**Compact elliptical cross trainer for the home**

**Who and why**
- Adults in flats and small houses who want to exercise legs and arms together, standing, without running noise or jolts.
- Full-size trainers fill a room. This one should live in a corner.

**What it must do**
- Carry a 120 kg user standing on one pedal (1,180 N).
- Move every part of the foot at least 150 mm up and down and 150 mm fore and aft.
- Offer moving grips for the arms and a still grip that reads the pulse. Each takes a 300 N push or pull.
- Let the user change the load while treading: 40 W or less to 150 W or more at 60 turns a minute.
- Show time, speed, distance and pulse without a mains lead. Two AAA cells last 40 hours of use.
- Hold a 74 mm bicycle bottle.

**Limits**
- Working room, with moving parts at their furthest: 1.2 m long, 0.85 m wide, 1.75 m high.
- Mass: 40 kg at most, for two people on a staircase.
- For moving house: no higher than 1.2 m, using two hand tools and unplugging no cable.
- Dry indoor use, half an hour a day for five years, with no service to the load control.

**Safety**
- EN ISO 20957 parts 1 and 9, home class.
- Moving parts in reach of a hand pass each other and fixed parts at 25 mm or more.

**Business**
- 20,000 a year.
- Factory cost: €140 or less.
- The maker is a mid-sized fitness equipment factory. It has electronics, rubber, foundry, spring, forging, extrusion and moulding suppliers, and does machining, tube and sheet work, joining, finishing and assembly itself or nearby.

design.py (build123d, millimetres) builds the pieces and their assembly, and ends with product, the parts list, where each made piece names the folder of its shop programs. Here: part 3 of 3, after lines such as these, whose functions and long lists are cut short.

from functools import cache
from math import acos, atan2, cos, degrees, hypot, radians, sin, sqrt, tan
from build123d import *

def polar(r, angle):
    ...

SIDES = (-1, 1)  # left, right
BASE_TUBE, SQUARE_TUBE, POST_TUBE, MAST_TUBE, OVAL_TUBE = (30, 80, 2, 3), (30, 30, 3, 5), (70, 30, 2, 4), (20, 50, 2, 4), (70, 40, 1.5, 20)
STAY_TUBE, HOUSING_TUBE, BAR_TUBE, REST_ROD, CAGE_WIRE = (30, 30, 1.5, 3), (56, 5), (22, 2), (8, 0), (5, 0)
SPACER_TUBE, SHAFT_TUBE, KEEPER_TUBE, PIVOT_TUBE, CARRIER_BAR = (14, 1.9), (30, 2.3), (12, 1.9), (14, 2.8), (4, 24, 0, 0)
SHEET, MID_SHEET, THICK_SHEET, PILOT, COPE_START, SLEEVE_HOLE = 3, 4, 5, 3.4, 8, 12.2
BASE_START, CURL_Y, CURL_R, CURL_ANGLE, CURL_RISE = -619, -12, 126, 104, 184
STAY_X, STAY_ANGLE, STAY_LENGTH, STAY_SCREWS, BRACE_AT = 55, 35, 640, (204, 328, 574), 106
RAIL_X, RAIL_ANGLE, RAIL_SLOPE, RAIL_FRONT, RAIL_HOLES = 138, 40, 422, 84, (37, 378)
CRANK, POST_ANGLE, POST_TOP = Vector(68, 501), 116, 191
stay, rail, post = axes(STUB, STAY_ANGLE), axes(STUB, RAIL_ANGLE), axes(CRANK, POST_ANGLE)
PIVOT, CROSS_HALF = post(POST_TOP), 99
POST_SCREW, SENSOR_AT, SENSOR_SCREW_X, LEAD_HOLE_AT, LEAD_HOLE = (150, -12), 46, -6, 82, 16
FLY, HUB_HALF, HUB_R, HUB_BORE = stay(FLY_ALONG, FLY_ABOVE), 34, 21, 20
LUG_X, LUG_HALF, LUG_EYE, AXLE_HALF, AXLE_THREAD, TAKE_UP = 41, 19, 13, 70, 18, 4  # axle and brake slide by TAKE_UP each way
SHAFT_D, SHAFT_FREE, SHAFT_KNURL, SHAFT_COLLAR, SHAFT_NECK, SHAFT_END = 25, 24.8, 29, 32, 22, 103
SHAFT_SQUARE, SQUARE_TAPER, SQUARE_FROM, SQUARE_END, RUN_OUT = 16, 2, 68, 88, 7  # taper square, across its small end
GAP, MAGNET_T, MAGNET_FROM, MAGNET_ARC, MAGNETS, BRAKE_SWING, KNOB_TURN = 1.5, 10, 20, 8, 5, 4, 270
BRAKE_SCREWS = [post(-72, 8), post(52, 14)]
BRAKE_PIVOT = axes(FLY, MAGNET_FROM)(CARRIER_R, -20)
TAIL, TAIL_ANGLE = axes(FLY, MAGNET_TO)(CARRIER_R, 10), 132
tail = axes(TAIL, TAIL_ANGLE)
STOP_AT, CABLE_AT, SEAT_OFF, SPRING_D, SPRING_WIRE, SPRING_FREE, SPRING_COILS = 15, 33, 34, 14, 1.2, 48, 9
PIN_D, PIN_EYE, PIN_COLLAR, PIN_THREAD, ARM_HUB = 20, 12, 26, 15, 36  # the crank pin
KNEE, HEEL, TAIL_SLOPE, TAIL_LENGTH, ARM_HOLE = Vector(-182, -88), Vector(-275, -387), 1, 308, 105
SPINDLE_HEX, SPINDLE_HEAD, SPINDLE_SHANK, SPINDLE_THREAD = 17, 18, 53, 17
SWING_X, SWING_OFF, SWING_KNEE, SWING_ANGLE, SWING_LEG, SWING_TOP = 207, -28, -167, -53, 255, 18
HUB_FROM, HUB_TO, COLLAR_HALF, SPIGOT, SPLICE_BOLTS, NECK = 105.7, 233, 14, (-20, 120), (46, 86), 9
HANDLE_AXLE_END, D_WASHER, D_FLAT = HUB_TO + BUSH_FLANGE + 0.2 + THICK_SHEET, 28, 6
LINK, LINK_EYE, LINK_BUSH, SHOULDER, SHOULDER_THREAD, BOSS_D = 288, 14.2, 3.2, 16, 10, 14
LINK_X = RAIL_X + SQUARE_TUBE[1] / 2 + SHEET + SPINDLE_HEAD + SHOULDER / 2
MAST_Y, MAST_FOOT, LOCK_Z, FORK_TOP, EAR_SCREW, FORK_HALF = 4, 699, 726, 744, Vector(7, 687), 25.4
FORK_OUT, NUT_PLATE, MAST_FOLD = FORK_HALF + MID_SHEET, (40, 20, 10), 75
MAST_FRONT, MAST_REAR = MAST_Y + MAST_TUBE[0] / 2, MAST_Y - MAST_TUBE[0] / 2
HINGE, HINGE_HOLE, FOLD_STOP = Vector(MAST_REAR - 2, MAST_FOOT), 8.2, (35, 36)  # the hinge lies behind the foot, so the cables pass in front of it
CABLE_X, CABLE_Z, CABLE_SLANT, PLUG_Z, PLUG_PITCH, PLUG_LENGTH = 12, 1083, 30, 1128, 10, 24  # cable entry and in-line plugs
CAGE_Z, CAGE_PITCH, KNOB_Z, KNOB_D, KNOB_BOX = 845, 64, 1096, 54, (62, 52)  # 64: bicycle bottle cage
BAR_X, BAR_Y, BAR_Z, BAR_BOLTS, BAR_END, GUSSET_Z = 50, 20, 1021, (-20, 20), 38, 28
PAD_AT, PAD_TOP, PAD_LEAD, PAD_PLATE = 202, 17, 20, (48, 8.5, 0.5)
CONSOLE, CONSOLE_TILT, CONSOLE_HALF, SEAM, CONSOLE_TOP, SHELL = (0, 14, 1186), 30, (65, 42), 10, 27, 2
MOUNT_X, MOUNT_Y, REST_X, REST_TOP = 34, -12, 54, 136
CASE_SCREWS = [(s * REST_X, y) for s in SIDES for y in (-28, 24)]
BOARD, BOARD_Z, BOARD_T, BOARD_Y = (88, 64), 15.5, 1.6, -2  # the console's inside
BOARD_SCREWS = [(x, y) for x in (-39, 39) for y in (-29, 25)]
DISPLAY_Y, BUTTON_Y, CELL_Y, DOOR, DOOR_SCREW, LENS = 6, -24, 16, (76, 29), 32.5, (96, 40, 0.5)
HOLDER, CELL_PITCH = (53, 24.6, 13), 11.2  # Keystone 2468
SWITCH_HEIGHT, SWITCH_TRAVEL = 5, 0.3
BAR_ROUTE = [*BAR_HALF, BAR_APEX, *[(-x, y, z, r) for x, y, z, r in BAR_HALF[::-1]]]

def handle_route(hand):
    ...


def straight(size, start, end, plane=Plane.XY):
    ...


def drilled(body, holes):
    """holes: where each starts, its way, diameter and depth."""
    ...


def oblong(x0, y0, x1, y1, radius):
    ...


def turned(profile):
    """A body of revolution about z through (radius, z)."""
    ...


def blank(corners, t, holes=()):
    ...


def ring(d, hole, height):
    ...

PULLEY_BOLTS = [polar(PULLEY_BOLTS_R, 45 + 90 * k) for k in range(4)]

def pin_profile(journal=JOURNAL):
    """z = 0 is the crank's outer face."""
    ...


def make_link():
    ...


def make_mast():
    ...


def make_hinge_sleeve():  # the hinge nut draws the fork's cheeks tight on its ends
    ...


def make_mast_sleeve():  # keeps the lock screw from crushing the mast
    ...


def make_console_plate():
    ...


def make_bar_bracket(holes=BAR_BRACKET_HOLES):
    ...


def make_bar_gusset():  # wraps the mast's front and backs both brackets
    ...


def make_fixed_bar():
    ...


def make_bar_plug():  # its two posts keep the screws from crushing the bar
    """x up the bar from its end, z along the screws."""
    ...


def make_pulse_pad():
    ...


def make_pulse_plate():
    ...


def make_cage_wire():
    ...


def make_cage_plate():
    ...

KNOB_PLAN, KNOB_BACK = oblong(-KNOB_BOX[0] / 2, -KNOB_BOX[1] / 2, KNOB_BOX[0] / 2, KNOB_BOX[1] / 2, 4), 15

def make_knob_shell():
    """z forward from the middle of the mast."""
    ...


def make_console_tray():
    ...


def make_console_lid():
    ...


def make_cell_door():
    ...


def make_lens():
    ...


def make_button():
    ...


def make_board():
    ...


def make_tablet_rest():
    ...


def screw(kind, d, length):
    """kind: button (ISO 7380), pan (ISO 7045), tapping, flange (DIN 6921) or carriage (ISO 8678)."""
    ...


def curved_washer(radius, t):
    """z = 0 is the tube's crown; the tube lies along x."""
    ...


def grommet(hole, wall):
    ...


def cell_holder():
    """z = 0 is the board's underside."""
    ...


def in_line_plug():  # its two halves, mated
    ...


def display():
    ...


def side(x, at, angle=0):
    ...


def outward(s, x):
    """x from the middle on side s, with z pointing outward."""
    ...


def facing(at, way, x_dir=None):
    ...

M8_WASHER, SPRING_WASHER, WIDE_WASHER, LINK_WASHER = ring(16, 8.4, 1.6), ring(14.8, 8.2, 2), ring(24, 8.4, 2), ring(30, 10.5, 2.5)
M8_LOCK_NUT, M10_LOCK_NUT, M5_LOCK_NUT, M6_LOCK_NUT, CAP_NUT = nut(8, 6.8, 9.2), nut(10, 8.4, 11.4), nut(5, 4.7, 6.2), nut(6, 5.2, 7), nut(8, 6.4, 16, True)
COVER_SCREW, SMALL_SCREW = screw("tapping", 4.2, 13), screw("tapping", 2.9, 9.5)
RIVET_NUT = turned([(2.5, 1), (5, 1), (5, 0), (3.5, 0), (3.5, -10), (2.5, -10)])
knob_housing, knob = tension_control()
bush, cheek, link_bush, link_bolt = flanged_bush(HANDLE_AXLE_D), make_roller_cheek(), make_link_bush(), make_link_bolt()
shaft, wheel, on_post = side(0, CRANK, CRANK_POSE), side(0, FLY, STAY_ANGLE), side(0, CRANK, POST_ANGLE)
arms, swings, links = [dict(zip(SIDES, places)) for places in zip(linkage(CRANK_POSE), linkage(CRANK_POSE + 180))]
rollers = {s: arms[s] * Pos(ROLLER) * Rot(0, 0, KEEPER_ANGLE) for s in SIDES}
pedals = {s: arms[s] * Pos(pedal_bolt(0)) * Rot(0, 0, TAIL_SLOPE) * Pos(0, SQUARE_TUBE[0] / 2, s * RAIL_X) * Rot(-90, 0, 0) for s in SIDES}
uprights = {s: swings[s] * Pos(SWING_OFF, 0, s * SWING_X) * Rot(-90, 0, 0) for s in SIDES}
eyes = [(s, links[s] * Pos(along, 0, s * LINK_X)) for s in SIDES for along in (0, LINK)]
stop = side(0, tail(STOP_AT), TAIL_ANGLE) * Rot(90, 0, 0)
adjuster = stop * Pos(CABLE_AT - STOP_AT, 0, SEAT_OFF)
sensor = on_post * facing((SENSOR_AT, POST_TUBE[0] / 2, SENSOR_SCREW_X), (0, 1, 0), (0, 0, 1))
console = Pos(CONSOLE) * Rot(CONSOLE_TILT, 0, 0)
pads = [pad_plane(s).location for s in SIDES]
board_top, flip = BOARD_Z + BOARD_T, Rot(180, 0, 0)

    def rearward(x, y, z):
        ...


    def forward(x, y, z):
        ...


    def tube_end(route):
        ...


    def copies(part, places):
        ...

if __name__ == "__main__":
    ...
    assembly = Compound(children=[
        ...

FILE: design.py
        *copies(CAP_NUT, [uprights[s] * facing((21, 0, z), (1, 0, 0), (0, 0, 1)) for s in SIDES for z in SPLICE_BOLTS]),  # Handle nut
        *copies(make_link(), [links[s] * Pos(0, 0, s * LINK_X - MID_SHEET / 2) for s in SIDES]),  # Link
        *copies(link_bush, [eye * outward(t, MID_SHEET / 2) for _, eye in eyes for t in SIDES]),  # Link bush
        *copies(LINK_WASHER, [eye * outward(t, SHOULDER / 2 - 2.5) for _, eye in eyes for t in SIDES]),  # Link washer
        *copies(link_bolt, [eye * outward(s * (1, -1)[k % 2], SHOULDER / 2) for k, (s, eye) in enumerate(eyes)]),  # Link bolt
        Pos(0, MAST_Y) * make_mast(),  # Mast-1
        console * Pos(0, 0, -SHEET) * make_console_plate(),  # Console plate-1
        *copies(make_bar_bracket(), [facing((s * MAST_TUBE[1] / 2, BAR_Y - BAR_TUBE[0] / 2 - SHEET, BAR_Z), (0, 1, 0), (s, 0, 0)) for s in SIDES]),  # Bar bracket
        *copies(make_bar_gusset(), [Pos(0, 0, BAR_Z + s * GUSSET_Z - MID_SHEET / 2) for s in SIDES]),  # Bar gusset
        side(0, HINGE) * outward(-1, FORK_OUT) * screw("button", 8, 70),  # Hinge screw-1
        side(0, HINGE) * outward(1, FORK_OUT) * M8_LOCK_NUT,  # Hinge nut-1
        side(0, HINGE) * make_hinge_sleeve(),  # Hinge sleeve-1
        forward(0, MAST_REAR, LOCK_Z) * make_mast_sleeve(),  # Mast sleeve-1
        rearward(0, MAST_REAR - 2, LOCK_Z) * (screw("button", 8, 35) + Pos(0, 0, -2) * ring(14.8, 7, 2)),  # Lock screw-1
        forward(0, MAST_FRONT, BAR_Z) * grommet(12, MAST_TUBE[2]),  # Mast grommet-1
        on_post * facing((LEAD_HOLE_AT, POST_TUBE[0] / 2, 0), (0, 1, 0)) * grommet(LEAD_HOLE, POST_TUBE[2]),  # Post grommet-1
        *copies(grommet(6, 2.6), [*[facing((s * (BAR_X - BAR_TUBE[0] / 2), BAR_Y, BAR_Z), (-s, 0, 0)) for s in SIDES], *[pad * Pos(-PAD_LEAD, 0, BAR_TUBE[0] / 2) for pad in pads]]),  # Bar grommet
        make_fixed_bar(),  # Fixed bar-1
        *copies(make_bar_plug(), [facing((s * BAR_X, BAR_Y, BAR_Z - BAR_END), (0, 1, 0), (0, 0, 1)) for s in SIDES]),  # Bar plug
        *copies(screw("button", 8, 35), [rearward(s * BAR_X, BAR_Y - BAR_TUBE[0] / 2 - SHEET, BAR_Z + z) for s in SIDES for z in BAR_BOLTS]),  # Bar screw
        *copies(curved_washer(11, 1.5), [forward(s * BAR_X, BAR_Y + 11, BAR_Z + z) * Rot(0, 0, 90) for s in SIDES for z in BAR_BOLTS]),  # Bar washer
        *copies(CAP_NUT, [forward(s * BAR_X, BAR_Y + 12.5, BAR_Z + z) for s in SIDES for z in BAR_BOLTS]),  # Bar nut
        *copies(make_pulse_pad(), pads),  # Pulse pad
        *copies(make_pulse_plate(), [pad * Pos(0, 0, PAD_TOP - PAD_PLATE[2]) * Rot(0, 0, turn) for pad in pads for turn in (0, 180)]),  # Pulse plate
        *copies(COVER_SCREW, [pad * Pos(0, 0, -BAR_TUBE[0] / 2) * flip for pad in pads]),  # Pad screw
        *copies(RIVET_NUT, [*[rearward(0, MAST_REAR, CAGE_Z + s * CAGE_PITCH / 2) for s in SIDES], *[side(0, at) * outward(-1, POST_TUBE[1] / 2) for at in BRAKE_SCREWS]]),  # Rivet nut
        rearward(0, MAST_REAR - 1, CAGE_Z) * make_cage_plate(),  # Cage plate-1
        Pos(0, MAST_REAR - 3 - CAGE_WIRE[0] / 2, CAGE_Z) * make_cage_wire(),  # Cage wire-1
        *copies(screw("pan", 5, 10), [rearward(0, MAST_REAR - 3, CAGE_Z + s * CAGE_PITCH / 2) for s in SIDES]),  # Cage screw
        rearward(0, MAST_Y, KNOB_Z) * knob_housing,  # Knob housing-1
        rearward(0, MAST_Y, KNOB_Z) * knob,  # Load knob-1
        forward(0, MAST_Y, KNOB_Z) * make_knob_shell(),  # Knob shell-1
        forward(0, MAST_Y + KNOB_BACK, KNOB_Z) * screw("pan", 5, 35),  # Knob screw-1
        *copies(in_line_plug(), [Pos(k * PLUG_PITCH, MAST_Y, PLUG_Z) for k in (-1, 0, 1)]),  # In-line plug
        console * make_console_tray(),  # Console tray-1
        console * make_console_lid(),  # Console lid-1
        console * make_tablet_rest(),  # Tablet rest-1
        console * Pos(0, DISPLAY_Y, CONSOLE_TOP - LENS[2]) * make_lens(),  # Lens-1
        console * Pos(0, BUTTON_Y, board_top + SWITCH_HEIGHT) * make_button(),  # Button-1
        console * Pos(0, 0, BOARD_Z) * make_board(),  # Board-1
        console * Pos(0, BUTTON_Y, board_top) * drilled(blank(oblong(-3, -3, 3, 3, 0), 3.5), [((0, 0, 2 - SWITCH_TRAVEL), (0, 0, 1), 3.6, 3)]),  # Switch-1
        console * Pos(0, BUTTON_Y, board_top) * straight((3.5, 0), 2, SWITCH_HEIGHT),  # Switch plunger-1
        console * Pos(0, DISPLAY_Y, board_top) * display(),  # Display-1
        console * Pos(0, CELL_Y, BOARD_Z) * cell_holder(),  # Cell holder-1
        *copies(turned([(0, 0), (5.15, 0), (5.15, 43.1), (1.85, 43.1), (1.85, 44.3), (0, 44.3)]), [console * Pos(0, CELL_Y + s * CELL_PITCH / 2, BOARD_Z - 6.35) * Rot(0, 90 * s, 0) * Pos(0, 0, -22.15) for s in SIDES]),  # Cell
        console * Pos(0, CELL_Y) * make_cell_door(),  # Cell door-1
        *copies(SMALL_SCREW, [console * Pos(s * DOOR_SCREW, CELL_Y) * flip for s in SIDES]),  # Door screw
        *copies(SMALL_SCREW, [console * Pos(x, y, BOARD_Z) * flip for x, y in BOARD_SCREWS]),  # Board screw
        *copies(screw("tapping", 2.9, 19), [console * Pos(x, y, 3) * flip for x, y in CASE_SCREWS]),  # Case screw
        *copies(straight((6, 0.5), -6, 0), [console * Pos(s * MOUNT_X, MOUNT_Y) * flip for s in SIDES]),  # Insert
        *copies(screw("pan", 5, 10), [console * Pos(s * MOUNT_X, MOUNT_Y, -SHEET) * flip for s in SIDES]),  # Console screw
    ])

    PAINT, LIGHT, GREY, DARK, ZINC = "#d9dbde paint", "#eceded plastic", "#b9bcc0 plastic", "#3a3c40 plastic", "zinc steel"
    made = {
        ("structural steel S355", PAINT): "Base tube, Stub, Stay, Stay brace, Left rail, Right rail, Post, Bearing housing, Cross tube, Stabiliser, Pedal arm, Arm hub, Swing hub, Swing collar, "
                                          "Swing tube, Spigot, Link boss, Left handle, Right handle, Mast, Fixed bar, Crank, Crank pin, Pedal plate, Mast fork, Nut plate, Bar bracket",
        ("mild steel S235", PAINT): "Saddle, Head plate, Axle lug, Fold stop, Hinge sleeve, Roller cheek, Keeper strap, Link, Console plate, Mast sleeve, Bar gusset, Cage plate, Cage wire, Tablet rest",
        ("mild steel S235", ZINC): "Long spacer, Axle spacer, Roller spacer, Shaft spacer, Keeper sleeve, Arm sleeve, Pedal sleeve, Foot sleeve, Brake bracket, Magnet carrier, Pivot sleeve, Race washer, D washer",
        ("structural steel S355", "blackened steel"): "Shaft flange",
        ("alloy steel 42CrMo4", "blackened steel"): "Crank shaft, Handle axle",
        ("bolt steel 23MnB4", ZINC): "Flywheel axle, Roller spindle, Link bolt",
        ("spring steel", "blackened steel"): "Brake spring",
        ("cast iron", PAINT): "Flywheel",
        ("aluminium 1050-H14", "aluminium"): "Brake band",
        ("stainless steel 304", "stainless steel"): "Pulse plate",
        ("ABS", LIGHT): "Left cover, Right cover, Left skirt, Right skirt, Left guard, Right guard",
        ("ABS", GREY): "Pulse pad, Knob shell, Console tray, Console lid, Cell door",
        ("ABS", DARK): "Button",
        ("PP", GREY): "Left front cap, Right front cap, Rear cap, Left pedal, Right pedal",
        ("PA6-GF30", DARK): "Pulley",
        ("PA6-GF30", LIGHT): "Bar plug",
        ("PA6", DARK): "Roller",
        ("acetal (POM)", DARK): "Link bush",
        ("PC", "clear"): "Lens",
        ("FR4", "green plastic"): "Board"}
    standard = {
        "ISO7380 M8x55": "Foot screw, Keeper screw", "ISO7380 M8x16": "Axle screw", "ISO7380 M8x70": "Hinge screw", "ISO7380 M8x35": "Bar screw",
        "ISO7089 M5": "Brake washer", "ISO7045 M5x12": "Pulley screw, Brake screw", "ISO7045 M5x50": "Stop screw", "ISO7045 M5x10": "Cage screw, Console screw", "ISO7045 M5x35": "Knob screw", "ISO7045 M4x8": "Ear screw",
        "TAPPING 4.2x13": "Cap screw, Sensor screw, Guard screw, Cover screw, Skirt screw, Pad screw", "TAPPING 2.9x9.5": "Door screw, Board screw", "TAPPING 2.9x19": "Case screw",
        "ISO7040 M8": "Foot nut, Keeper nut, Pedal nut, Hinge nut", "ISO7040 M10": "Axle nut, Spindle nut, Pin nut", "ISO7040 M5": "Stop nut", "ISO7040 M6": "Eye bolt nut, Brake pivot nut",
        "DIN1587 M8": "Handle nut, Bar nut", "ISO7089 M8": "Foot washer, Pedal washer", "ISO4035 M6": "Adjuster nut", "MAGNET 10x3": "Sensor magnet", "CELL AAA": "Cell", "INSERT M5x6": "Insert",
        "BEARING 6000": "Flywheel bearing outer, Flywheel bearing inner, Roller bearing outer, Roller bearing inner"}

    def unit(name, material="steel", finish=ZINC, **more):
        return {"bought": name, "material": material, "finish": finish, **more}

    def thread(male, d, start, end):
        start, end = [p if isinstance(p, tuple) else (0, 0, p) for p in (start, end)]
        return {"threads": [{"male": male, "d": d, "pitch": {4: 0.7, 5: 0.8, 6: 1, 8: 1.25, 10: 1.5}[d], "from": start, "to": end}]}

    def both_ends(male, d, start, end):
        return {"threads": [thread(male, d, s * start, s * end)["threads"][0] for s in SIDES]}

    CONTROL, SWITCH = "8-step tension control with detent and Bowden cable", "tactile switch 6 x 6 x 5, 12 V 50 mA"
    pieces = {name: {"folder": name.lower().replace(" ", "_"), "material": material, "finish": finish} for (material, finish), names in made.items() for name in names.split(", ")}
    pieces |= {name: {"bought": size} | ({"finish": ZINC} if "ISO" in size else {}) for size, names in standard.items() for name in names.split(", ")}
    pieces |= {name: unit("washer ISO 7093 M8") for name in ("Keeper washer", "Axle washer")}
    pieces |= {
        "Link washer": unit("washer ISO 7093 M10"), "Pin washer": unit("washer ISO 7093 M10"), "Spring washer": unit("spring washer DIN 127 M8"),
        "Crank nut": unit("serrated flange nut DIN 6923 M10", **thread(False, 10, 0, 10)), "Crank cap": unit("crank dust cap for a 25 mm hole", "LDPE", LIGHT),
        "Pedal bolt": unit("flange bolt DIN 6921 M8x50", **thread(True, 8, -28, -50)), "Cable nipple": unit("screw-on cable nipple 7 x 9, for 1.5 mm wire"),
        "Pin bush": unit("oil-filled flanged bush ISO 2795, 20 x 26 x 16, flange 32 x 3", "sintered bronze", "bronze"),
        "Bush": unit("oil-filled flanged bush ISO 2795, 16 x 22 x 16, flange 28 x 3", "sintered bronze", "bronze"), "In-line plug": unit("two-pole in-line plug and socket, JST SM", "PA6", DARK),
        **{f"Crank bearing {name}": unit("ball bearing 6005-2RS NR, with snap ring", finish="steel") for name in ("outer", "inner")},
        "Lock screw": unit("button head screw M8x35 with captive spring washer", **thread(True, 8, -4, -35)), "Wave washer": unit("wave spring 17 x 30 x 0.3, free height 2.5, 50 N as fitted", "spring steel", "blackened steel"),
        "Cable adjuster": unit("Bowden cable adjuster M6x22", **thread(True, 6, 0, -22)),
        "Handle washer": unit("saddle washer 8 x 16 x 3, R16"), "Bar washer": unit("curved washer 8 x 16 x 1.5, R11"),
        "Rivet nut": unit("rivet nut M5", **thread(False, 5, 1, -10)),
        "Carriage bolt": unit("carriage bolt ISO 8678 M8x45", **thread(True, 8, -23, -45)), "Eye bolt": unit("belt adjuster eye bolt M6, eye 10.5", **thread(True, 6, (12, 0, 0), (34, 0, 0))),
        "Brake pivot": unit("shoulder screw ISO 7379 8x30, M6", **thread(True, 6, 0, -11)), "Retaining ring": unit("retaining ring DIN 471 25x1.2", "spring steel", "blackened steel", flexible=True),
        "Round plug": unit("tube plug for 32 mm tube", "LDPE", LIGHT), "Square plug": unit("tube plug for 30 x 30 tube", "LDPE", LIGHT),
        **{f"{name} grommet": unit(f"grommet for a {d} mm hole", "rubber", "black rubber") for name, d in (("Mast", 12), ("Post", LEAD_HOLE), ("Bar", 6))},
        "Belt": unit("ribbed belt 6PJ 1016", "rubber", "black rubber"), "Brake magnet": unit("ferrite arc magnet 28 x 24 x 10", "ferrite", "blackened steel", grams=33),
        "Reed sensor": unit("reed switch sensor with lead, 10 V 0.1 A", "ABS", DARK), "Knob housing": unit(CONTROL, "ABS", GREY, grams=70, **thread(False, 5, 10, 22)), "Load knob": unit(CONTROL, "ABS", LIGHT, grams=30),
        "Switch": unit(SWITCH, "PA6", DARK), "Switch plunger": unit(SWITCH, "PA6", DARK),
        "Display": unit("segment LCD module with driver, 3 V", "glass", "#8d9a8a plastic", grams=12), "Cell holder": unit("cell holder 2 x AAA, board mount", "PP", DARK)}
    for name, threads in {"Crank shaft": both_ends(True, 10, SHAFT_END, SQUARE_END + 2), "Flywheel axle": both_ends(True, 10, AXLE_HALF, AXLE_HALF - AXLE_THREAD),
                          "Handle axle": both_ends(False, 8, HANDLE_AXLE_END, HANDLE_AXLE_END - 18), "Crank pin": thread(True, 10, pin_profile()[-1][1], pin_profile()[-1][1] - PIN_THREAD + 2),
                          "Link bolt": thread(True, 8, -SHOULDER - SHOULDER_THREAD, -SHOULDER - 1.5), "Link boss": thread(False, 8, 0, 16),
                          "Nut plate": thread(False, 8, -NUT_PLATE[2] / 2, NUT_PLATE[2] / 2)}.items():
        pieces[name] |= threads
    pieces["Mast fork"]["threads"] = [thread(False, 4, *[(s * x, EAR_SCREW.Y - LOCK_Z, MAST_FRONT + MID_SHEET - EAR_SCREW.X) for x in (FORK_HALF, FORK_OUT)])["threads"][0] for s in SIDES]
    pieces["Shaft flange"]["threads"] = [thread(False, 5, (at.X, at.Y, 0), (at.X, at.Y, THICK_SHEET))["threads"][0] for at in PULLEY_BOLTS]
    pieces["Roller spindle"]["threads"] = thread(True, 10, -SPINDLE_SHANK, SPINDLE_THREAD - SPINDLE_SHANK)["threads"] + thread(False, 8, SPINDLE_HEAD, SPINDLE_HEAD - 12)["threads"]

    def n(name, *numbers):
        return [f"{name}-{k}" for k in numbers or (1,)]

    def every(name, count):
        return n(name, *range(1, count + 1))

    def put(names, way, travel=60):
        return {"put": names, "from": list(way), "travel": travel}

    def across(place, way=(0, 0, 1)):
        """A direction of a placed piece."""
        return (place * Pos(way)).position - place.position

    def slant(angle):
        return Vector(0, *tuple(polar(1, angle))[:2])

    def point(at, x=0):
        return [x, at.X, at.Y]

    def group(name, first, *steps):
        return {"group": name, "steps": [{"put": first}, *steps]}

    def join(kind, first, *others):
        return [[first, other, kind] for other in others]

    X, Y, Z = Vector(1, 0, 0), Vector(0, 1, 0), Vector(0, 0, 1)
    UP_STAY, UP_POST, FACE, SEAT = slant(STAY_ANGLE), slant(POST_ANGLE), across(console), slant(TAIL_ANGLE - 90)
    bodies = {"frame": [], "crank": ["Crank shaft-1", "Shaft flange-1", "Retaining ring-1", "Pulley-1", "Sensor magnet-1", "Shaft spacer-1", *every("Pulley screw", 4),
                                     *[c for name in ("Crank bearing inner", "Crank", "Crank pin", "Crank nut", "Crank cap", "Pin washer", "Pin nut") for c in every(name, 2)]],
              "flywheel": ["Flywheel-1", "Brake band-1", *every("Flywheel bearing outer", 2)], "knob": ["Load knob-1"], "button": ["Button-1", "Switch plunger-1"],
              "brake": ["Magnet carrier-1", "Pivot sleeve-1", *every("Brake magnet", MAGNETS), "Stop screw-1", *every("Stop nut", 2), "Cable nipple-1"]}
    on_mast = {1: "Mast, Mast sleeve, Hinge sleeve, Mast grommet, Console plate, Fixed bar, Cage plate, Cage wire, Knob housing, Knob shell, Knob screw, Console tray, Console lid, Tablet rest, Lens, Board, Switch, Display, Cell holder, Cell door",
               2: "Bar bracket, Bar gusset, Bar plug, Pulse pad, Pad screw, Rivet nut, Cage screw, Cell, Door screw, Insert, Console screw",
               3: "In-line plug", 4: "Bar grommet, Bar screw, Bar washer, Bar nut, Pulse plate, Board screw, Case screw"}
    bodies |= {"mast": [copy for count, names in on_mast.items() for name in names.split(", ") for copy in every(name, count)], "lock": ["Lock screw-1"]}
    UNSCREWED = 140 * 360
    joints = [{"name": "lock", "type": "screw", "on": "frame", "moves": "lock", "at": [0, MAST_REAR, LOCK_Z], "axis": -Y, "pitch": 1.25, "range": [0, UNSCREWED], "comes_out": True},
              {"name": "mast", "type": "hinge", "on": "frame", "moves": "mast", "at": point(HINGE), "axis": X, "range": [0, MAST_FOLD], "after": {"lock": UNSCREWED},
               "holds_by": ["Lock screw-1", "Mast sleeve-1"]},  # folds back for carriage
              {"name": "crank", "type": "hinge", "on": "frame", "moves": "crank", "at": point(CRANK), "axis": -X},
              {"name": "flywheel", "type": "hinge", "on": "frame", "moves": "flywheel", "at": point(FLY), "axis": -X},
              {"name": "knob", "type": "hinge", "on": "mast", "moves": "knob", "at": [0, MAST_REAR - 26, KNOB_Z], "axis": -Y, "range": [0, KNOB_TURN], "holds_by": ["Load knob-1", "Knob housing-1"]},  # it clicks through 8 steps
              {"name": "button", "type": "slide", "on": "mast", "moves": "button", "at": (console * Pos(0, BUTTON_Y, CONSOLE_TOP)).position, "axis": -FACE, "range": [0, SWITCH_TRAVEL],
               "holds_by": ["Switch plunger-1", "Switch-1"]},
              {"name": "brake", "type": "hinge", "on": "frame", "moves": "brake", "at": point(BRAKE_PIVOT), "axis": -X, "range": [0, BRAKE_SWING]}]

    # A weld is MIG, but on the cage wire a resistance weld; the inserts are heat-set, not pressed cold
    # Link bolts, pulley screws and bar screws are also locked with thread locker, which has no join of its own
    joins = [*join("weld", "Base tube-1", *every("Saddle", 2), *every("Stub", 2), *every("Stay", 2), "Left rail-1", "Right rail-1", "Head plate-1"), *join("weld", "Head plate-1", "Post-1", *every("Stay", 2)),
             *join("weld", "Stay brace-1", *every("Stay", 2)), *join("weld", "Post-1", "Bearing housing-1", "Cross tube-1"), *join("weld", "Mast fork-1", "Cross tube-1", "Nut plate-1"), *join("weld", "Cross tube-1", "Fold stop-1"),
             *join("weld", "Mast-1", "Console plate-1", "Mast sleeve-1", "Hinge sleeve-1", *every("Bar bracket", 2), *every("Bar gusset", 2)),
             *[seam for gusset in every("Bar gusset", 2) for seam in join("weld", gusset, *every("Bar bracket", 2))], *join("weld", "Magnet carrier-1", "Pivot sleeve-1"), *join("weld", "Cage plate-1", "Cage wire-1"),
             *join("press", "Bearing housing-1", *every("Crank bearing outer", 2)), *join("press", "Crank shaft-1", "Shaft flange-1", *every("Crank bearing inner", 2), *every("Crank", 2)), *join("press", "Flywheel-1", *every("Flywheel bearing outer", 2)),
             *join("press", "Cross tube-1", *n("Bush", 1, 2)), *join("press", "Console tray-1", *every("Insert", 2)), *join("crimp", "Mast-1", *every("Rivet nut", 2)), *join("crimp", "Post-1", *n("Rivet nut", 3, 4)),
             *join("snap", "Mast-1", "Mast grommet-1"), *join("snap", "Post-1", "Post grommet-1"), *join("snap", "Fixed bar-1", *every("Bar grommet", 4)),
             *join("glue", "Magnet carrier-1", *every("Brake magnet", MAGNETS)), *join("glue", "Flywheel-1", "Brake band-1"), *join("glue", "Pulley-1", "Sensor magnet-1"), *join("glue", "Console lid-1", "Lens-1"),
             *join("solder", "Board-1", "Switch-1", "Display-1", "Cell holder-1")]
    loops, rolling, frame_steps, arm_steps, swing_steps, cables = [], [], [], [], [], []
    for k, s, hand in ((1, -1, "Left"), (2, 1, "Right")):
        out, low = X * s, hand.lower()
        arm, roller, swing, link = [f"{low} {name}" for name in ("arm", "roller", "swing", "link")]
        one, two = (lambda name: f"{name}-{k}"), (lambda name, first=0: n(name, first + 2 * k - 1, first + 2 * k))
        inner, outer = (lambda name, first=0: two(name, first)[s < 0]), (lambda name, first=0: two(name, first)[s > 0])
        arm_bushes, swing_bushes, plugs, spacer = two("Pin bush"), two("Bush", 2), two("Round plug", 2), one("Roller spacer")
        link_bushes, washers = [n(name, *range(4 * k - 3, 4 * k + 1)) for name in ("Link bush", "Link washer")]
        bodies[arm] = [f"{hand} pedal-1", spacer, *arm_bushes, *washers[:2], two("Link bolt")[0], *[c for name in ("Roller cheek", "Roller bearing inner", "Race washer", "Pedal bolt", "Pedal sleeve", "Arm sleeve", "Pedal washer", "Pedal nut") for c in two(name)],
                       *map(one, ("Pedal arm", "Arm hub", "Keeper strap", "Roller spindle", "Spindle nut", "Keeper sleeve", "Keeper washer", "Keeper screw", "Keeper nut", "Square plug", "Pedal plate"))]
        bodies[roller] = [one("Roller"), *two("Roller bearing outer")]
        bodies[swing] = [f"{hand} handle-1", *swing_bushes, *plugs, *washers[2:], two("Link bolt")[1], *two("Carriage bolt"), *two("Handle washer"), *two("Spring washer", 2), *two("Handle nut"),
                         *map(one, ("Swing hub", "Swing collar", "Swing tube", "Spigot", "Link boss"))]
        bodies[link] = [one("Link"), *link_bushes]
        roller_at, rear_eye, front_eye = (rollers[s] * Pos(0, 0, s * RAIL_X)).position, eyes[2 * k - 2][1].position, eyes[2 * k - 1][1].position
        joints += [{"name": arm, "type": "hinge", "on": "crank", "moves": arm, "at": arms[s].position + out * RAIL_X, "axis": X},
                   {"name": roller, "type": "turn-slide", "on": "frame", "moves": roller, "at": roller_at, "axis": slant(RAIL_ANGLE), "about": X},  # the keeper under the rail holds it on
                   {"name": swing, "type": "hinge", "on": "frame", "moves": swing, "at": point(PIVOT, s * (HUB_FROM + HUB_TO) / 2), "axis": X},
                   {"name": link, "type": "hinge", "on": swing, "moves": link, "at": front_eye, "axis": X}]
        rolling += [{"follows": f"{roller}.turn", "drive": f"{roller}.slide", "friction": True, "between": [one("Roller"), f"{hand} rail-1"]}]
        loops += [{"between": [arm, roller], "at": roller_at, "axis": X}, {"between": [link, arm], "at": rear_eye, "axis": X}]
        joins += [*join("weld", one("Stub"), one("Stay"), f"{hand} rail-1"), *join("weld", one("Stay"), one("Axle lug")), *join("weld", one("Crank"), one("Crank pin")),
                  *join("weld", one("Pedal arm"), one("Arm hub"), *two("Roller cheek")), *join("weld", two("Roller cheek")[0], one("Keeper strap")),
                  *join("weld", one("Swing collar"), one("Swing hub"), one("Swing tube")), *join("weld", one("Swing tube"), one("Spigot"), one("Link boss")),
                  *join("press", one("Arm hub"), *arm_bushes), *join("press", one("Swing hub"), *swing_bushes), *join("press", one("Crank"), one("Crank cap")), *join("press", one("Roller"), *two("Roller bearing outer")),
                  *join("press", one("Stub"), one("Round plug")), *join("press", one("Swing tube"), plugs[0]), *join("press", f"{hand} handle-1", plugs[1]), *join("press", one("Pedal arm"), one("Square plug")),
                  *join("glue", one("Pulse pad"), *two("Pulse plate"))]
        up, top, ahead, pad = across(pedals[s]), across(uprights[s]), across(uprights[s], (1, 0, 0)), across(pads[k - 1])
        frame_steps += [put([one("Stub")], out), put([one("Stay")], UP_STAY), put([one("Axle lug")], out), put([f"{hand} rail-1"], out + slant(RAIL_ANGLE) * 3)]
        arm_steps += [
            group(f"{low} crank", [one("Crank")], put([one("Crank pin")], out)), put([f"@{low} crank"], out), put([one("Crank nut")], out), put([one("Crank cap")], out),
            group(roller, [one("Roller")], put([inner("Roller bearing outer"), inner("Roller bearing inner")], -out), put([spacer], out), put([outer("Roller bearing outer"), outer("Roller bearing inner")], out),
                  put([inner("Race washer")], -out), put([outer("Race washer")], out)),
            group(arm, [one("Pedal arm")], put([one("Arm hub")], across(arms[s], tuple(-KNEE.normalized()))), put(two("Roller cheek")[:1], -out), put(two("Roller cheek")[1:], out), put([one("Keeper strap")], -out),
                  put(arm_bushes[:1], -X), put(arm_bushes[1:], X), put([one("Square plug")], -across(pedals[s], (1, 0, 0))), put([f"@{roller}"], across(rollers[s], (1, 0, 0)), 120),
                  put([one("Roller spindle")], out, 80), put([one("Spindle nut")], -out)),
            put([f"@{arm}"], out, 150) | {"turn": {"at": arms[s].position, "axis": -X, "angle": 14}}, put([one("Pin washer")], out), put([one("Pin nut")], out),
            put([one("Keeper sleeve")], out), put([one("Keeper washer")], out), put([one("Keeper screw")], out), put([one("Keeper nut")], -out, 20),
            put([one("Pedal plate")], up), put([f"{hand} pedal-1"], up), put(two("Pedal sleeve"), up), put(two("Pedal bolt"), up, 80), put(two("Arm sleeve"), -up, 50), put(two("Pedal washer"), -up, 30), put(two("Pedal nut"), -up, 30)]
        swing_steps += [
            group(link, [one("Link")], put(link_bushes[::2], -X), put(link_bushes[1::2], X)),
            group(swing, [one("Swing tube")], put([one("Link boss")], -out), put([one("Swing collar")], top), put([one("Swing hub")], ahead), put([one("Spigot")], top), put(swing_bushes[:1], -out), put(swing_bushes[1:], out),
                  put(plugs[:1], across(swings[s], tuple(polar(1, SWING_ANGLE)))), put([washers[2 + (s > 0)]], -out), put([f"@{link}"], -out), put([washers[2 + (s < 0)]], -out), put(two("Link bolt")[1:], -out)),
            put([one("Wave washer")], out, 160), put([washers[s < 0]], out), put([f"@{swing}"], out, 160), put([washers[s > 0]], out), put(two("Link bolt")[:1], out),
            put([one("D washer")], out), put([one("Axle washer")], out), put([one("Spring washer")], out), put([one("Axle screw")], out), put([f"{hand} handle-1"], top, 100), put(plugs[1:], across(swings[s] * tube_end(handle_route(s)))),
            put(two("Carriage bolt"), -ahead), put(two("Handle washer"), ahead), put(two("Spring washer", 2), ahead), put(two("Handle nut"), ahead),
            group(f"{low} pad", [one("Pulse pad")], put(two("Pulse plate"), pad)), put([f"Bar grommet-{2 + k}"], pad), put([f"@{low} pad"], pad), put([one("Pad screw")], -pad)]

    def in_frame(*stations, body="frame"):
        return [[body, Vector(at), Vector(way).normalized()] for at, way in stations]

    def in_mast(*stations):
        return in_frame(*stations, body="mast")

    def down_the_mast(x):
        """In front of the hinge and the cross tube, and out of the post's rear face."""
        return in_mast(((x, MAST_Y, KNOB_Z - 60), -Z), ((x, MAST_Y, LOCK_Z), -Z)) + in_frame(
            (point(post(POST_TOP - 8, -25), x * 0.5), -UP_POST), (point(post(POST_SCREW[0], -25), x * 0.3), -UP_POST), (point(post(LEAD_HOLE_AT, POST_TUBE[0] / 2), x * 0.15), slant(POST_ANGLE + 90)))

    def from_plug(k, z=0):
        return in_mast(((k * PLUG_PITCH, MAST_Y, PLUG_Z + z), -Z))

    def pigtail(k):
        """From the board to its in-line plug in the mast."""
        return in_mast(((console * Pos(12 * k, MOUNT_Y, BOARD_Z)).position, -FACE), ((console * Pos(4 * k, MOUNT_Y, -SHEET)).position, -FACE)) + from_plug(k, PLUG_LENGTH)

    INTO_MAST, entry = slant(CABLE_SLANT - 90), Vector(CABLE_X, MAST_REAR + 1, CABLE_Z)
    casing = [["knob", entry - INTO_MAST * 14, INTO_MAST], *in_mast((entry, INTO_MAST)), *down_the_mast(CABLE_X), *in_frame(*[((adjuster * Pos(0, 0, SHEET + z)).position, -SEAT) for z in (18, 12)])]
    cables += [{"d": 5, "finish": "black rubber", "through": casing},
               {"d": 1.5, "finish": "steel", "through": [*casing, *in_frame(((adjuster * Pos(0, 0, SHEET - 12)).position, -SEAT)), *in_frame(*[(point(tail(CABLE_AT, z)), -SEAT) for z in (0, CARRIER_BAR[0] / 2 + 9)], body="brake")]},
               {"d": 2.5, "finish": "black rubber", "through": [*from_plug(0), *in_mast(((-15, MAST_Y, KNOB_Z), -Z)), *down_the_mast(-15), *in_frame(((sensor * Pos(14, 6, 7)).position, -UP_POST))]}]
    cables += [{"d": 2, "finish": "black rubber", "through": pigtail(k)} for k in (-1, 0, 1)]
    bar_line = FilletPolyline(*[p[:3] for p in BAR_ROUTE], radius=[p[3] for p in BAR_ROUTE[1:-1]])
    for s, pad in zip(SIDES, pads):
        in_bar = [(bar_line @ t, bar_line % t * s) for t in (0.5 - s * (0.5 - k * 0.025) for k in range(3, 11))]
        low, beside, high, *plates = [(pad * Pos(at)).position for at in ((-PAD_LEAD, 0, 12), (0, 6, 12.5), (PAD_LEAD - 1, 0, 13.8), *[(t * PAD_LEAD, 0, PAD_TOP - PAD_PLATE[2]) for t in SIDES])]
        along, off = across(pad, (1, 0, 0)), across(pad)
        cables += [{"d": 2, "finish": "black rubber", "through": [*from_plug(s), *in_mast(
            ((s * 7, MAST_Y, BAR_Z + 20), -Z), ((s * 1.5, MAST_FRONT, BAR_Z), Y), ((s * (BAR_X - 16), BAR_Y, BAR_Z), X * s), ((s * (BAR_X - 6), BAR_Y, BAR_Z), X * s), ((s * (BAR_X - 7.6), BAR_Y, BAR_Z + 20), Z),
            *in_bar, (low - off * 6, off), (plates[0], off))]},
                   {"d": 1, "finish": "black rubber", "through": in_mast((low + off * 1.5, along), (beside, along), (high, along + off), (plates[1], off))}]

    def both(name, per=1, travel=60, first=0):
        """The left copies from the left, then the right ones from the right."""
        return [put(n(name, *range(first + k * per + 1, first + k * per + per + 1)), X * s, travel) for k, s in enumerate(SIDES)]

    def pair(*names):
        return [put([f"{name}-{k}" for name in names], X * s) for k, s in zip((1, 2), SIDES)]

    crank_bearings = pair("Crank bearing outer", "Crank bearing inner")
    order = [
        {"put": ["Base tube-1"]}, put(["Saddle-1"], Y - Z), put(["Saddle-2"], -Y), put(["Head plate-1"], slant(CURL_ANGLE)), group("post", ["Post-1"], put(["Bearing housing-1"], X)), put(["@post"], UP_POST), put(["Cross tube-1"], UP_POST),
        put(["Fold stop-1"], slant(MAST_FOLD + 90)), group("fork", ["Mast fork-1"], put(["Nut plate-1"], Y)), put(["@fork"], Z), *frame_steps, put(["Stay brace-1"], slant(STAY_ANGLE + 90)),
        *both("Round plug"), put(n("Rivet nut", 3, 4), -X), crank_bearings[1], put(["Shaft spacer-1"], -X, 100), crank_bearings[0],
        put(["Post grommet-1", "Reed sensor-1"], slant(POST_ANGLE + 90), 20), put(["Sensor screw-1"], slant(POST_ANGLE + 90), 20),
        group("shaft", ["Crank shaft-1"], put(["Shaft flange-1"], -X, 160), put(["Pulley-1"], -X, 160), put(every("Pulley screw", 4), -X), put(["Sensor magnet-1"], -X)),
        put(["@shaft"], X, 200), put(["Retaining ring-1"], -X, 100),
        group("carrier", ["Magnet carrier-1"], put(["Pivot sleeve-1"], X), *[put(n("Brake magnet", k + 1), -slant(MAGNET_FROM + (k + 0.5) * MAGNET_ARC)) for k in range(MAGNETS)],
              put(["Stop screw-1"], -SEAT), put(["Stop nut-1"], SEAT), put(["Brake spring-1"], SEAT)),
        group("adjuster", ["Cable adjuster-1"], put(["Adjuster nut-1"], -SEAT, 25)),
        group("brake", ["Brake bracket-1"], put(["@adjuster"], SEAT, 20), put(["Adjuster nut-2"], -SEAT, 20), put(["@carrier"], -SEAT, 120), put(["Brake pivot-1"], X), put(["Brake pivot nut-1"], -X), put(["Stop nut-2"], SEAT, 20)),
        put(["@brake"], slant(POST_ANGLE + 90), 150), put(every("Brake washer", 2), -X), put(every("Brake screw", 2), -X),
        group("flywheel", ["Flywheel-1"], put(["Brake band-1"], X), pair("Flywheel bearing outer", "Flywheel bearing inner")[0], put(["Long spacer-1"], X, 80), pair("Flywheel bearing outer", "Flywheel bearing inner")[1]),
        put(["@flywheel"], slant(150), 600), {"put": ["Belt-1"], "in_place": "wound"},  # the belt is endless, and is looped on before the axle goes in
        put(n("Axle spacer", 1, 2), slant(150)), put(n("Axle spacer", 3, 4), slant(STAY_ANGLE + 90)), *[{"put": n("Eye bolt", k), "path": [UP_STAY * 12.5, X * s * 40]} for k, s in zip((1, 2), SIDES)],
        put(["Flywheel axle-1"], -X, 150), *both("Axle nut"), put(every("Eye bolt nut", 2), -UP_STAY, 25),
        *[{"put": [f"{hand} guard-1"], "path": [X * s * 60, slant(255) * 400]} for hand, s in (("Left", -1), ("Right", 1))], put(n("Guard screw", 1, 2), -X), put(n("Guard screw", 3, 4), Z, 18),
        group("control", ["Knob housing-1", "Load knob-1"]),
        group("mast", ["Mast-1"], put(["Hinge sleeve-1"], -Y - Z), put(["Console plate-1"], FACE), *both("Bar bracket"), put(every("Bar gusset", 2), Y), put(["Mast sleeve-1"], -Y), put(every("Rivet nut", 2), -Y), put(["Mast grommet-1"], Y),
              put(["@control"], -Y), put(["Knob shell-1"], Y), put(["Knob screw-1"], Y)),
        put(["@mast"], Z, 80), put(["Hinge screw-1"], -X, 80), put(["Hinge nut-1"], X), put(["Lock screw-1"], -Y),
        put(["Cable nipple-1"], -SEAT, 4),  # the cable is hooked up and the brake is set while the covers are off
        put(["Left cover-1"], -X, 250), put(["Right cover-1"], X, 250), put(n("Cover screw", 1, 2), -X), put(n("Cover screw", 3, 4, 5), X), *both("Ear screw"),
        *[{"put": [f"{hand} skirt-1"], "path": [X * s * 34, slant(170) * 500]} for hand, s in (("Left", -1), ("Right", 1))], *both("Skirt screw", 3, 25),
        group("front foot", ["Stabiliser-1"], put(["Left front cap-1"], -X, 80), put(["Right front cap-1"], X, 80), put(n("Cap screw", 1, 2), -Z), put(n("Foot sleeve", 1, 2, 3, 4), Z)),
        group("rear foot", ["Stabiliser-2"], *both("Rear cap", 1, 80), put(n("Cap screw", 3, 4), -Z), put(n("Foot sleeve", 5, 6, 7, 8), Z)), put(["@front foot", "@rear foot"], -Z, 80),
        *[{"put": n(name, *range(k, k + 4)), "path": [Z * 60, way * 150]} for name in ("Foot washer", "Foot screw") for k, way in ((1, Y), (5, -Y))],
        put(every("Foot nut", 8), -Z), *arm_steps,
        group("bar", ["Fixed bar-1"], put(every("Bar plug", 2), -Z, 80), put(["Bar grommet-1"], X, 20), put(["Bar grommet-2"], -X, 20)), put(["@bar"], Y, 80),
        put(every("Bar screw", 4), -Y), put(every("Bar washer", 4), Y), put(every("Bar nut", 4), Y), *both("Bush"), put(["Handle axle-1"], -X, 400), *swing_steps,
        group("cage", ["Cage plate-1"], put(["Cage wire-1"], -Y)), put(["@cage"], -Y), put(every("Cage screw", 2), -Y, 20),
        group("board", ["Board-1"], put(["Switch-1", "Switch plunger-1", "Display-1"], FACE), put(["Cell holder-1"], -FACE)),
        group("console", ["Console lid-1"], put(["Lens-1"], FACE), put(["Button-1"], -FACE), put(["@board"], -FACE), put(every("Board screw", 4), -FACE), put(["Tablet rest-1"], -FACE), put(["Console tray-1"], -FACE),
              put(every("Insert", 2), -FACE), put(every("Case screw", 4), -FACE), put(every("Cell", 2), -FACE), put(["Cell door-1"], -FACE), put(every("Door screw", 2), -FACE)),
        *[{"put": n("In-line plug", 2 + s), "path": [X * -s * PLUG_PITCH, Z * 80]} for s in SIDES], put(["In-line plug-2"], Z, 80),  # they are joined above the mast, and pushed down into it
        put(["@console"], FACE, 40), put(every("Console screw", 2), -FACE, 20)]

    product = {
        "name": "Elliptical cross trainer", "yearly": 20000, "pieces": pieces, "bodies": bodies, "joins": joins, "joints": joints, "loops": loops,
        "couples": [{"follows": "flywheel", "drive": "crank", "between": ["Flywheel-1", "Pulley-1"], "belt": "Belt-1"},
                    {"follows": "brake", "drive": "knob", "ratio": BRAKE_SWING / KNOB_TURN, "cable": True}, *rolling],
        "stops": [{"joint": "mast", "at": MAST_FOLD, "between": ["Mast-1", "Fold stop-1"]}, {"joint": "brake", "at": 0, "between": ["Stop nut-2", "Brake bracket-1"]}, {"joint": "button", "at": SWITCH_TRAVEL, "between": ["Switch plunger-1", "Switch-1"]}],
        "springs": [{"copy": "Brake spring-1", "from": ["brake", (stop * Pos(0, 0, CARRIER_BAR[0] / 2)).position], "to": ["frame", (stop * Pos(0, 0, SEAT_OFF)).position]}],
        "cables": cables, "order": order,
        "carries": [{"on": ["Left pedal-1", "Right pedal-1"], "newtons": 1180}],
        "spec": {"volts": 3, "loads": [{"on": "Left pedal-1", "newtons": 1180, "way": [0, 0, -1]}, {"on": "Right pedal-1", "newtons": 1180, "way": [0, 0, -1]},
                                       {"on": "Fixed bar-1", "newtons": 300, "way": [0, -1, 0], "at": pads[0].position},
                                       {"on": "Left handle-1", "newtons": 300, "way": [0, 1, 0], "at": (swings[-1] * Pos(0, 0, -SWING_X) * tube_end(handle_route(-1)) * Pos(0, 0, -180)).position}]},
        "show": [{"move": {"button": SWITCH_TRAVEL}, "seconds": 0.2}, {"move": {"button": 0, "knob": 180}, "seconds": 0.8},
                 {"move": {"crank": 1080}, "seconds": 4.5, "steady": True}, {"move": {"knob": 0}, "seconds": 0.8}]}
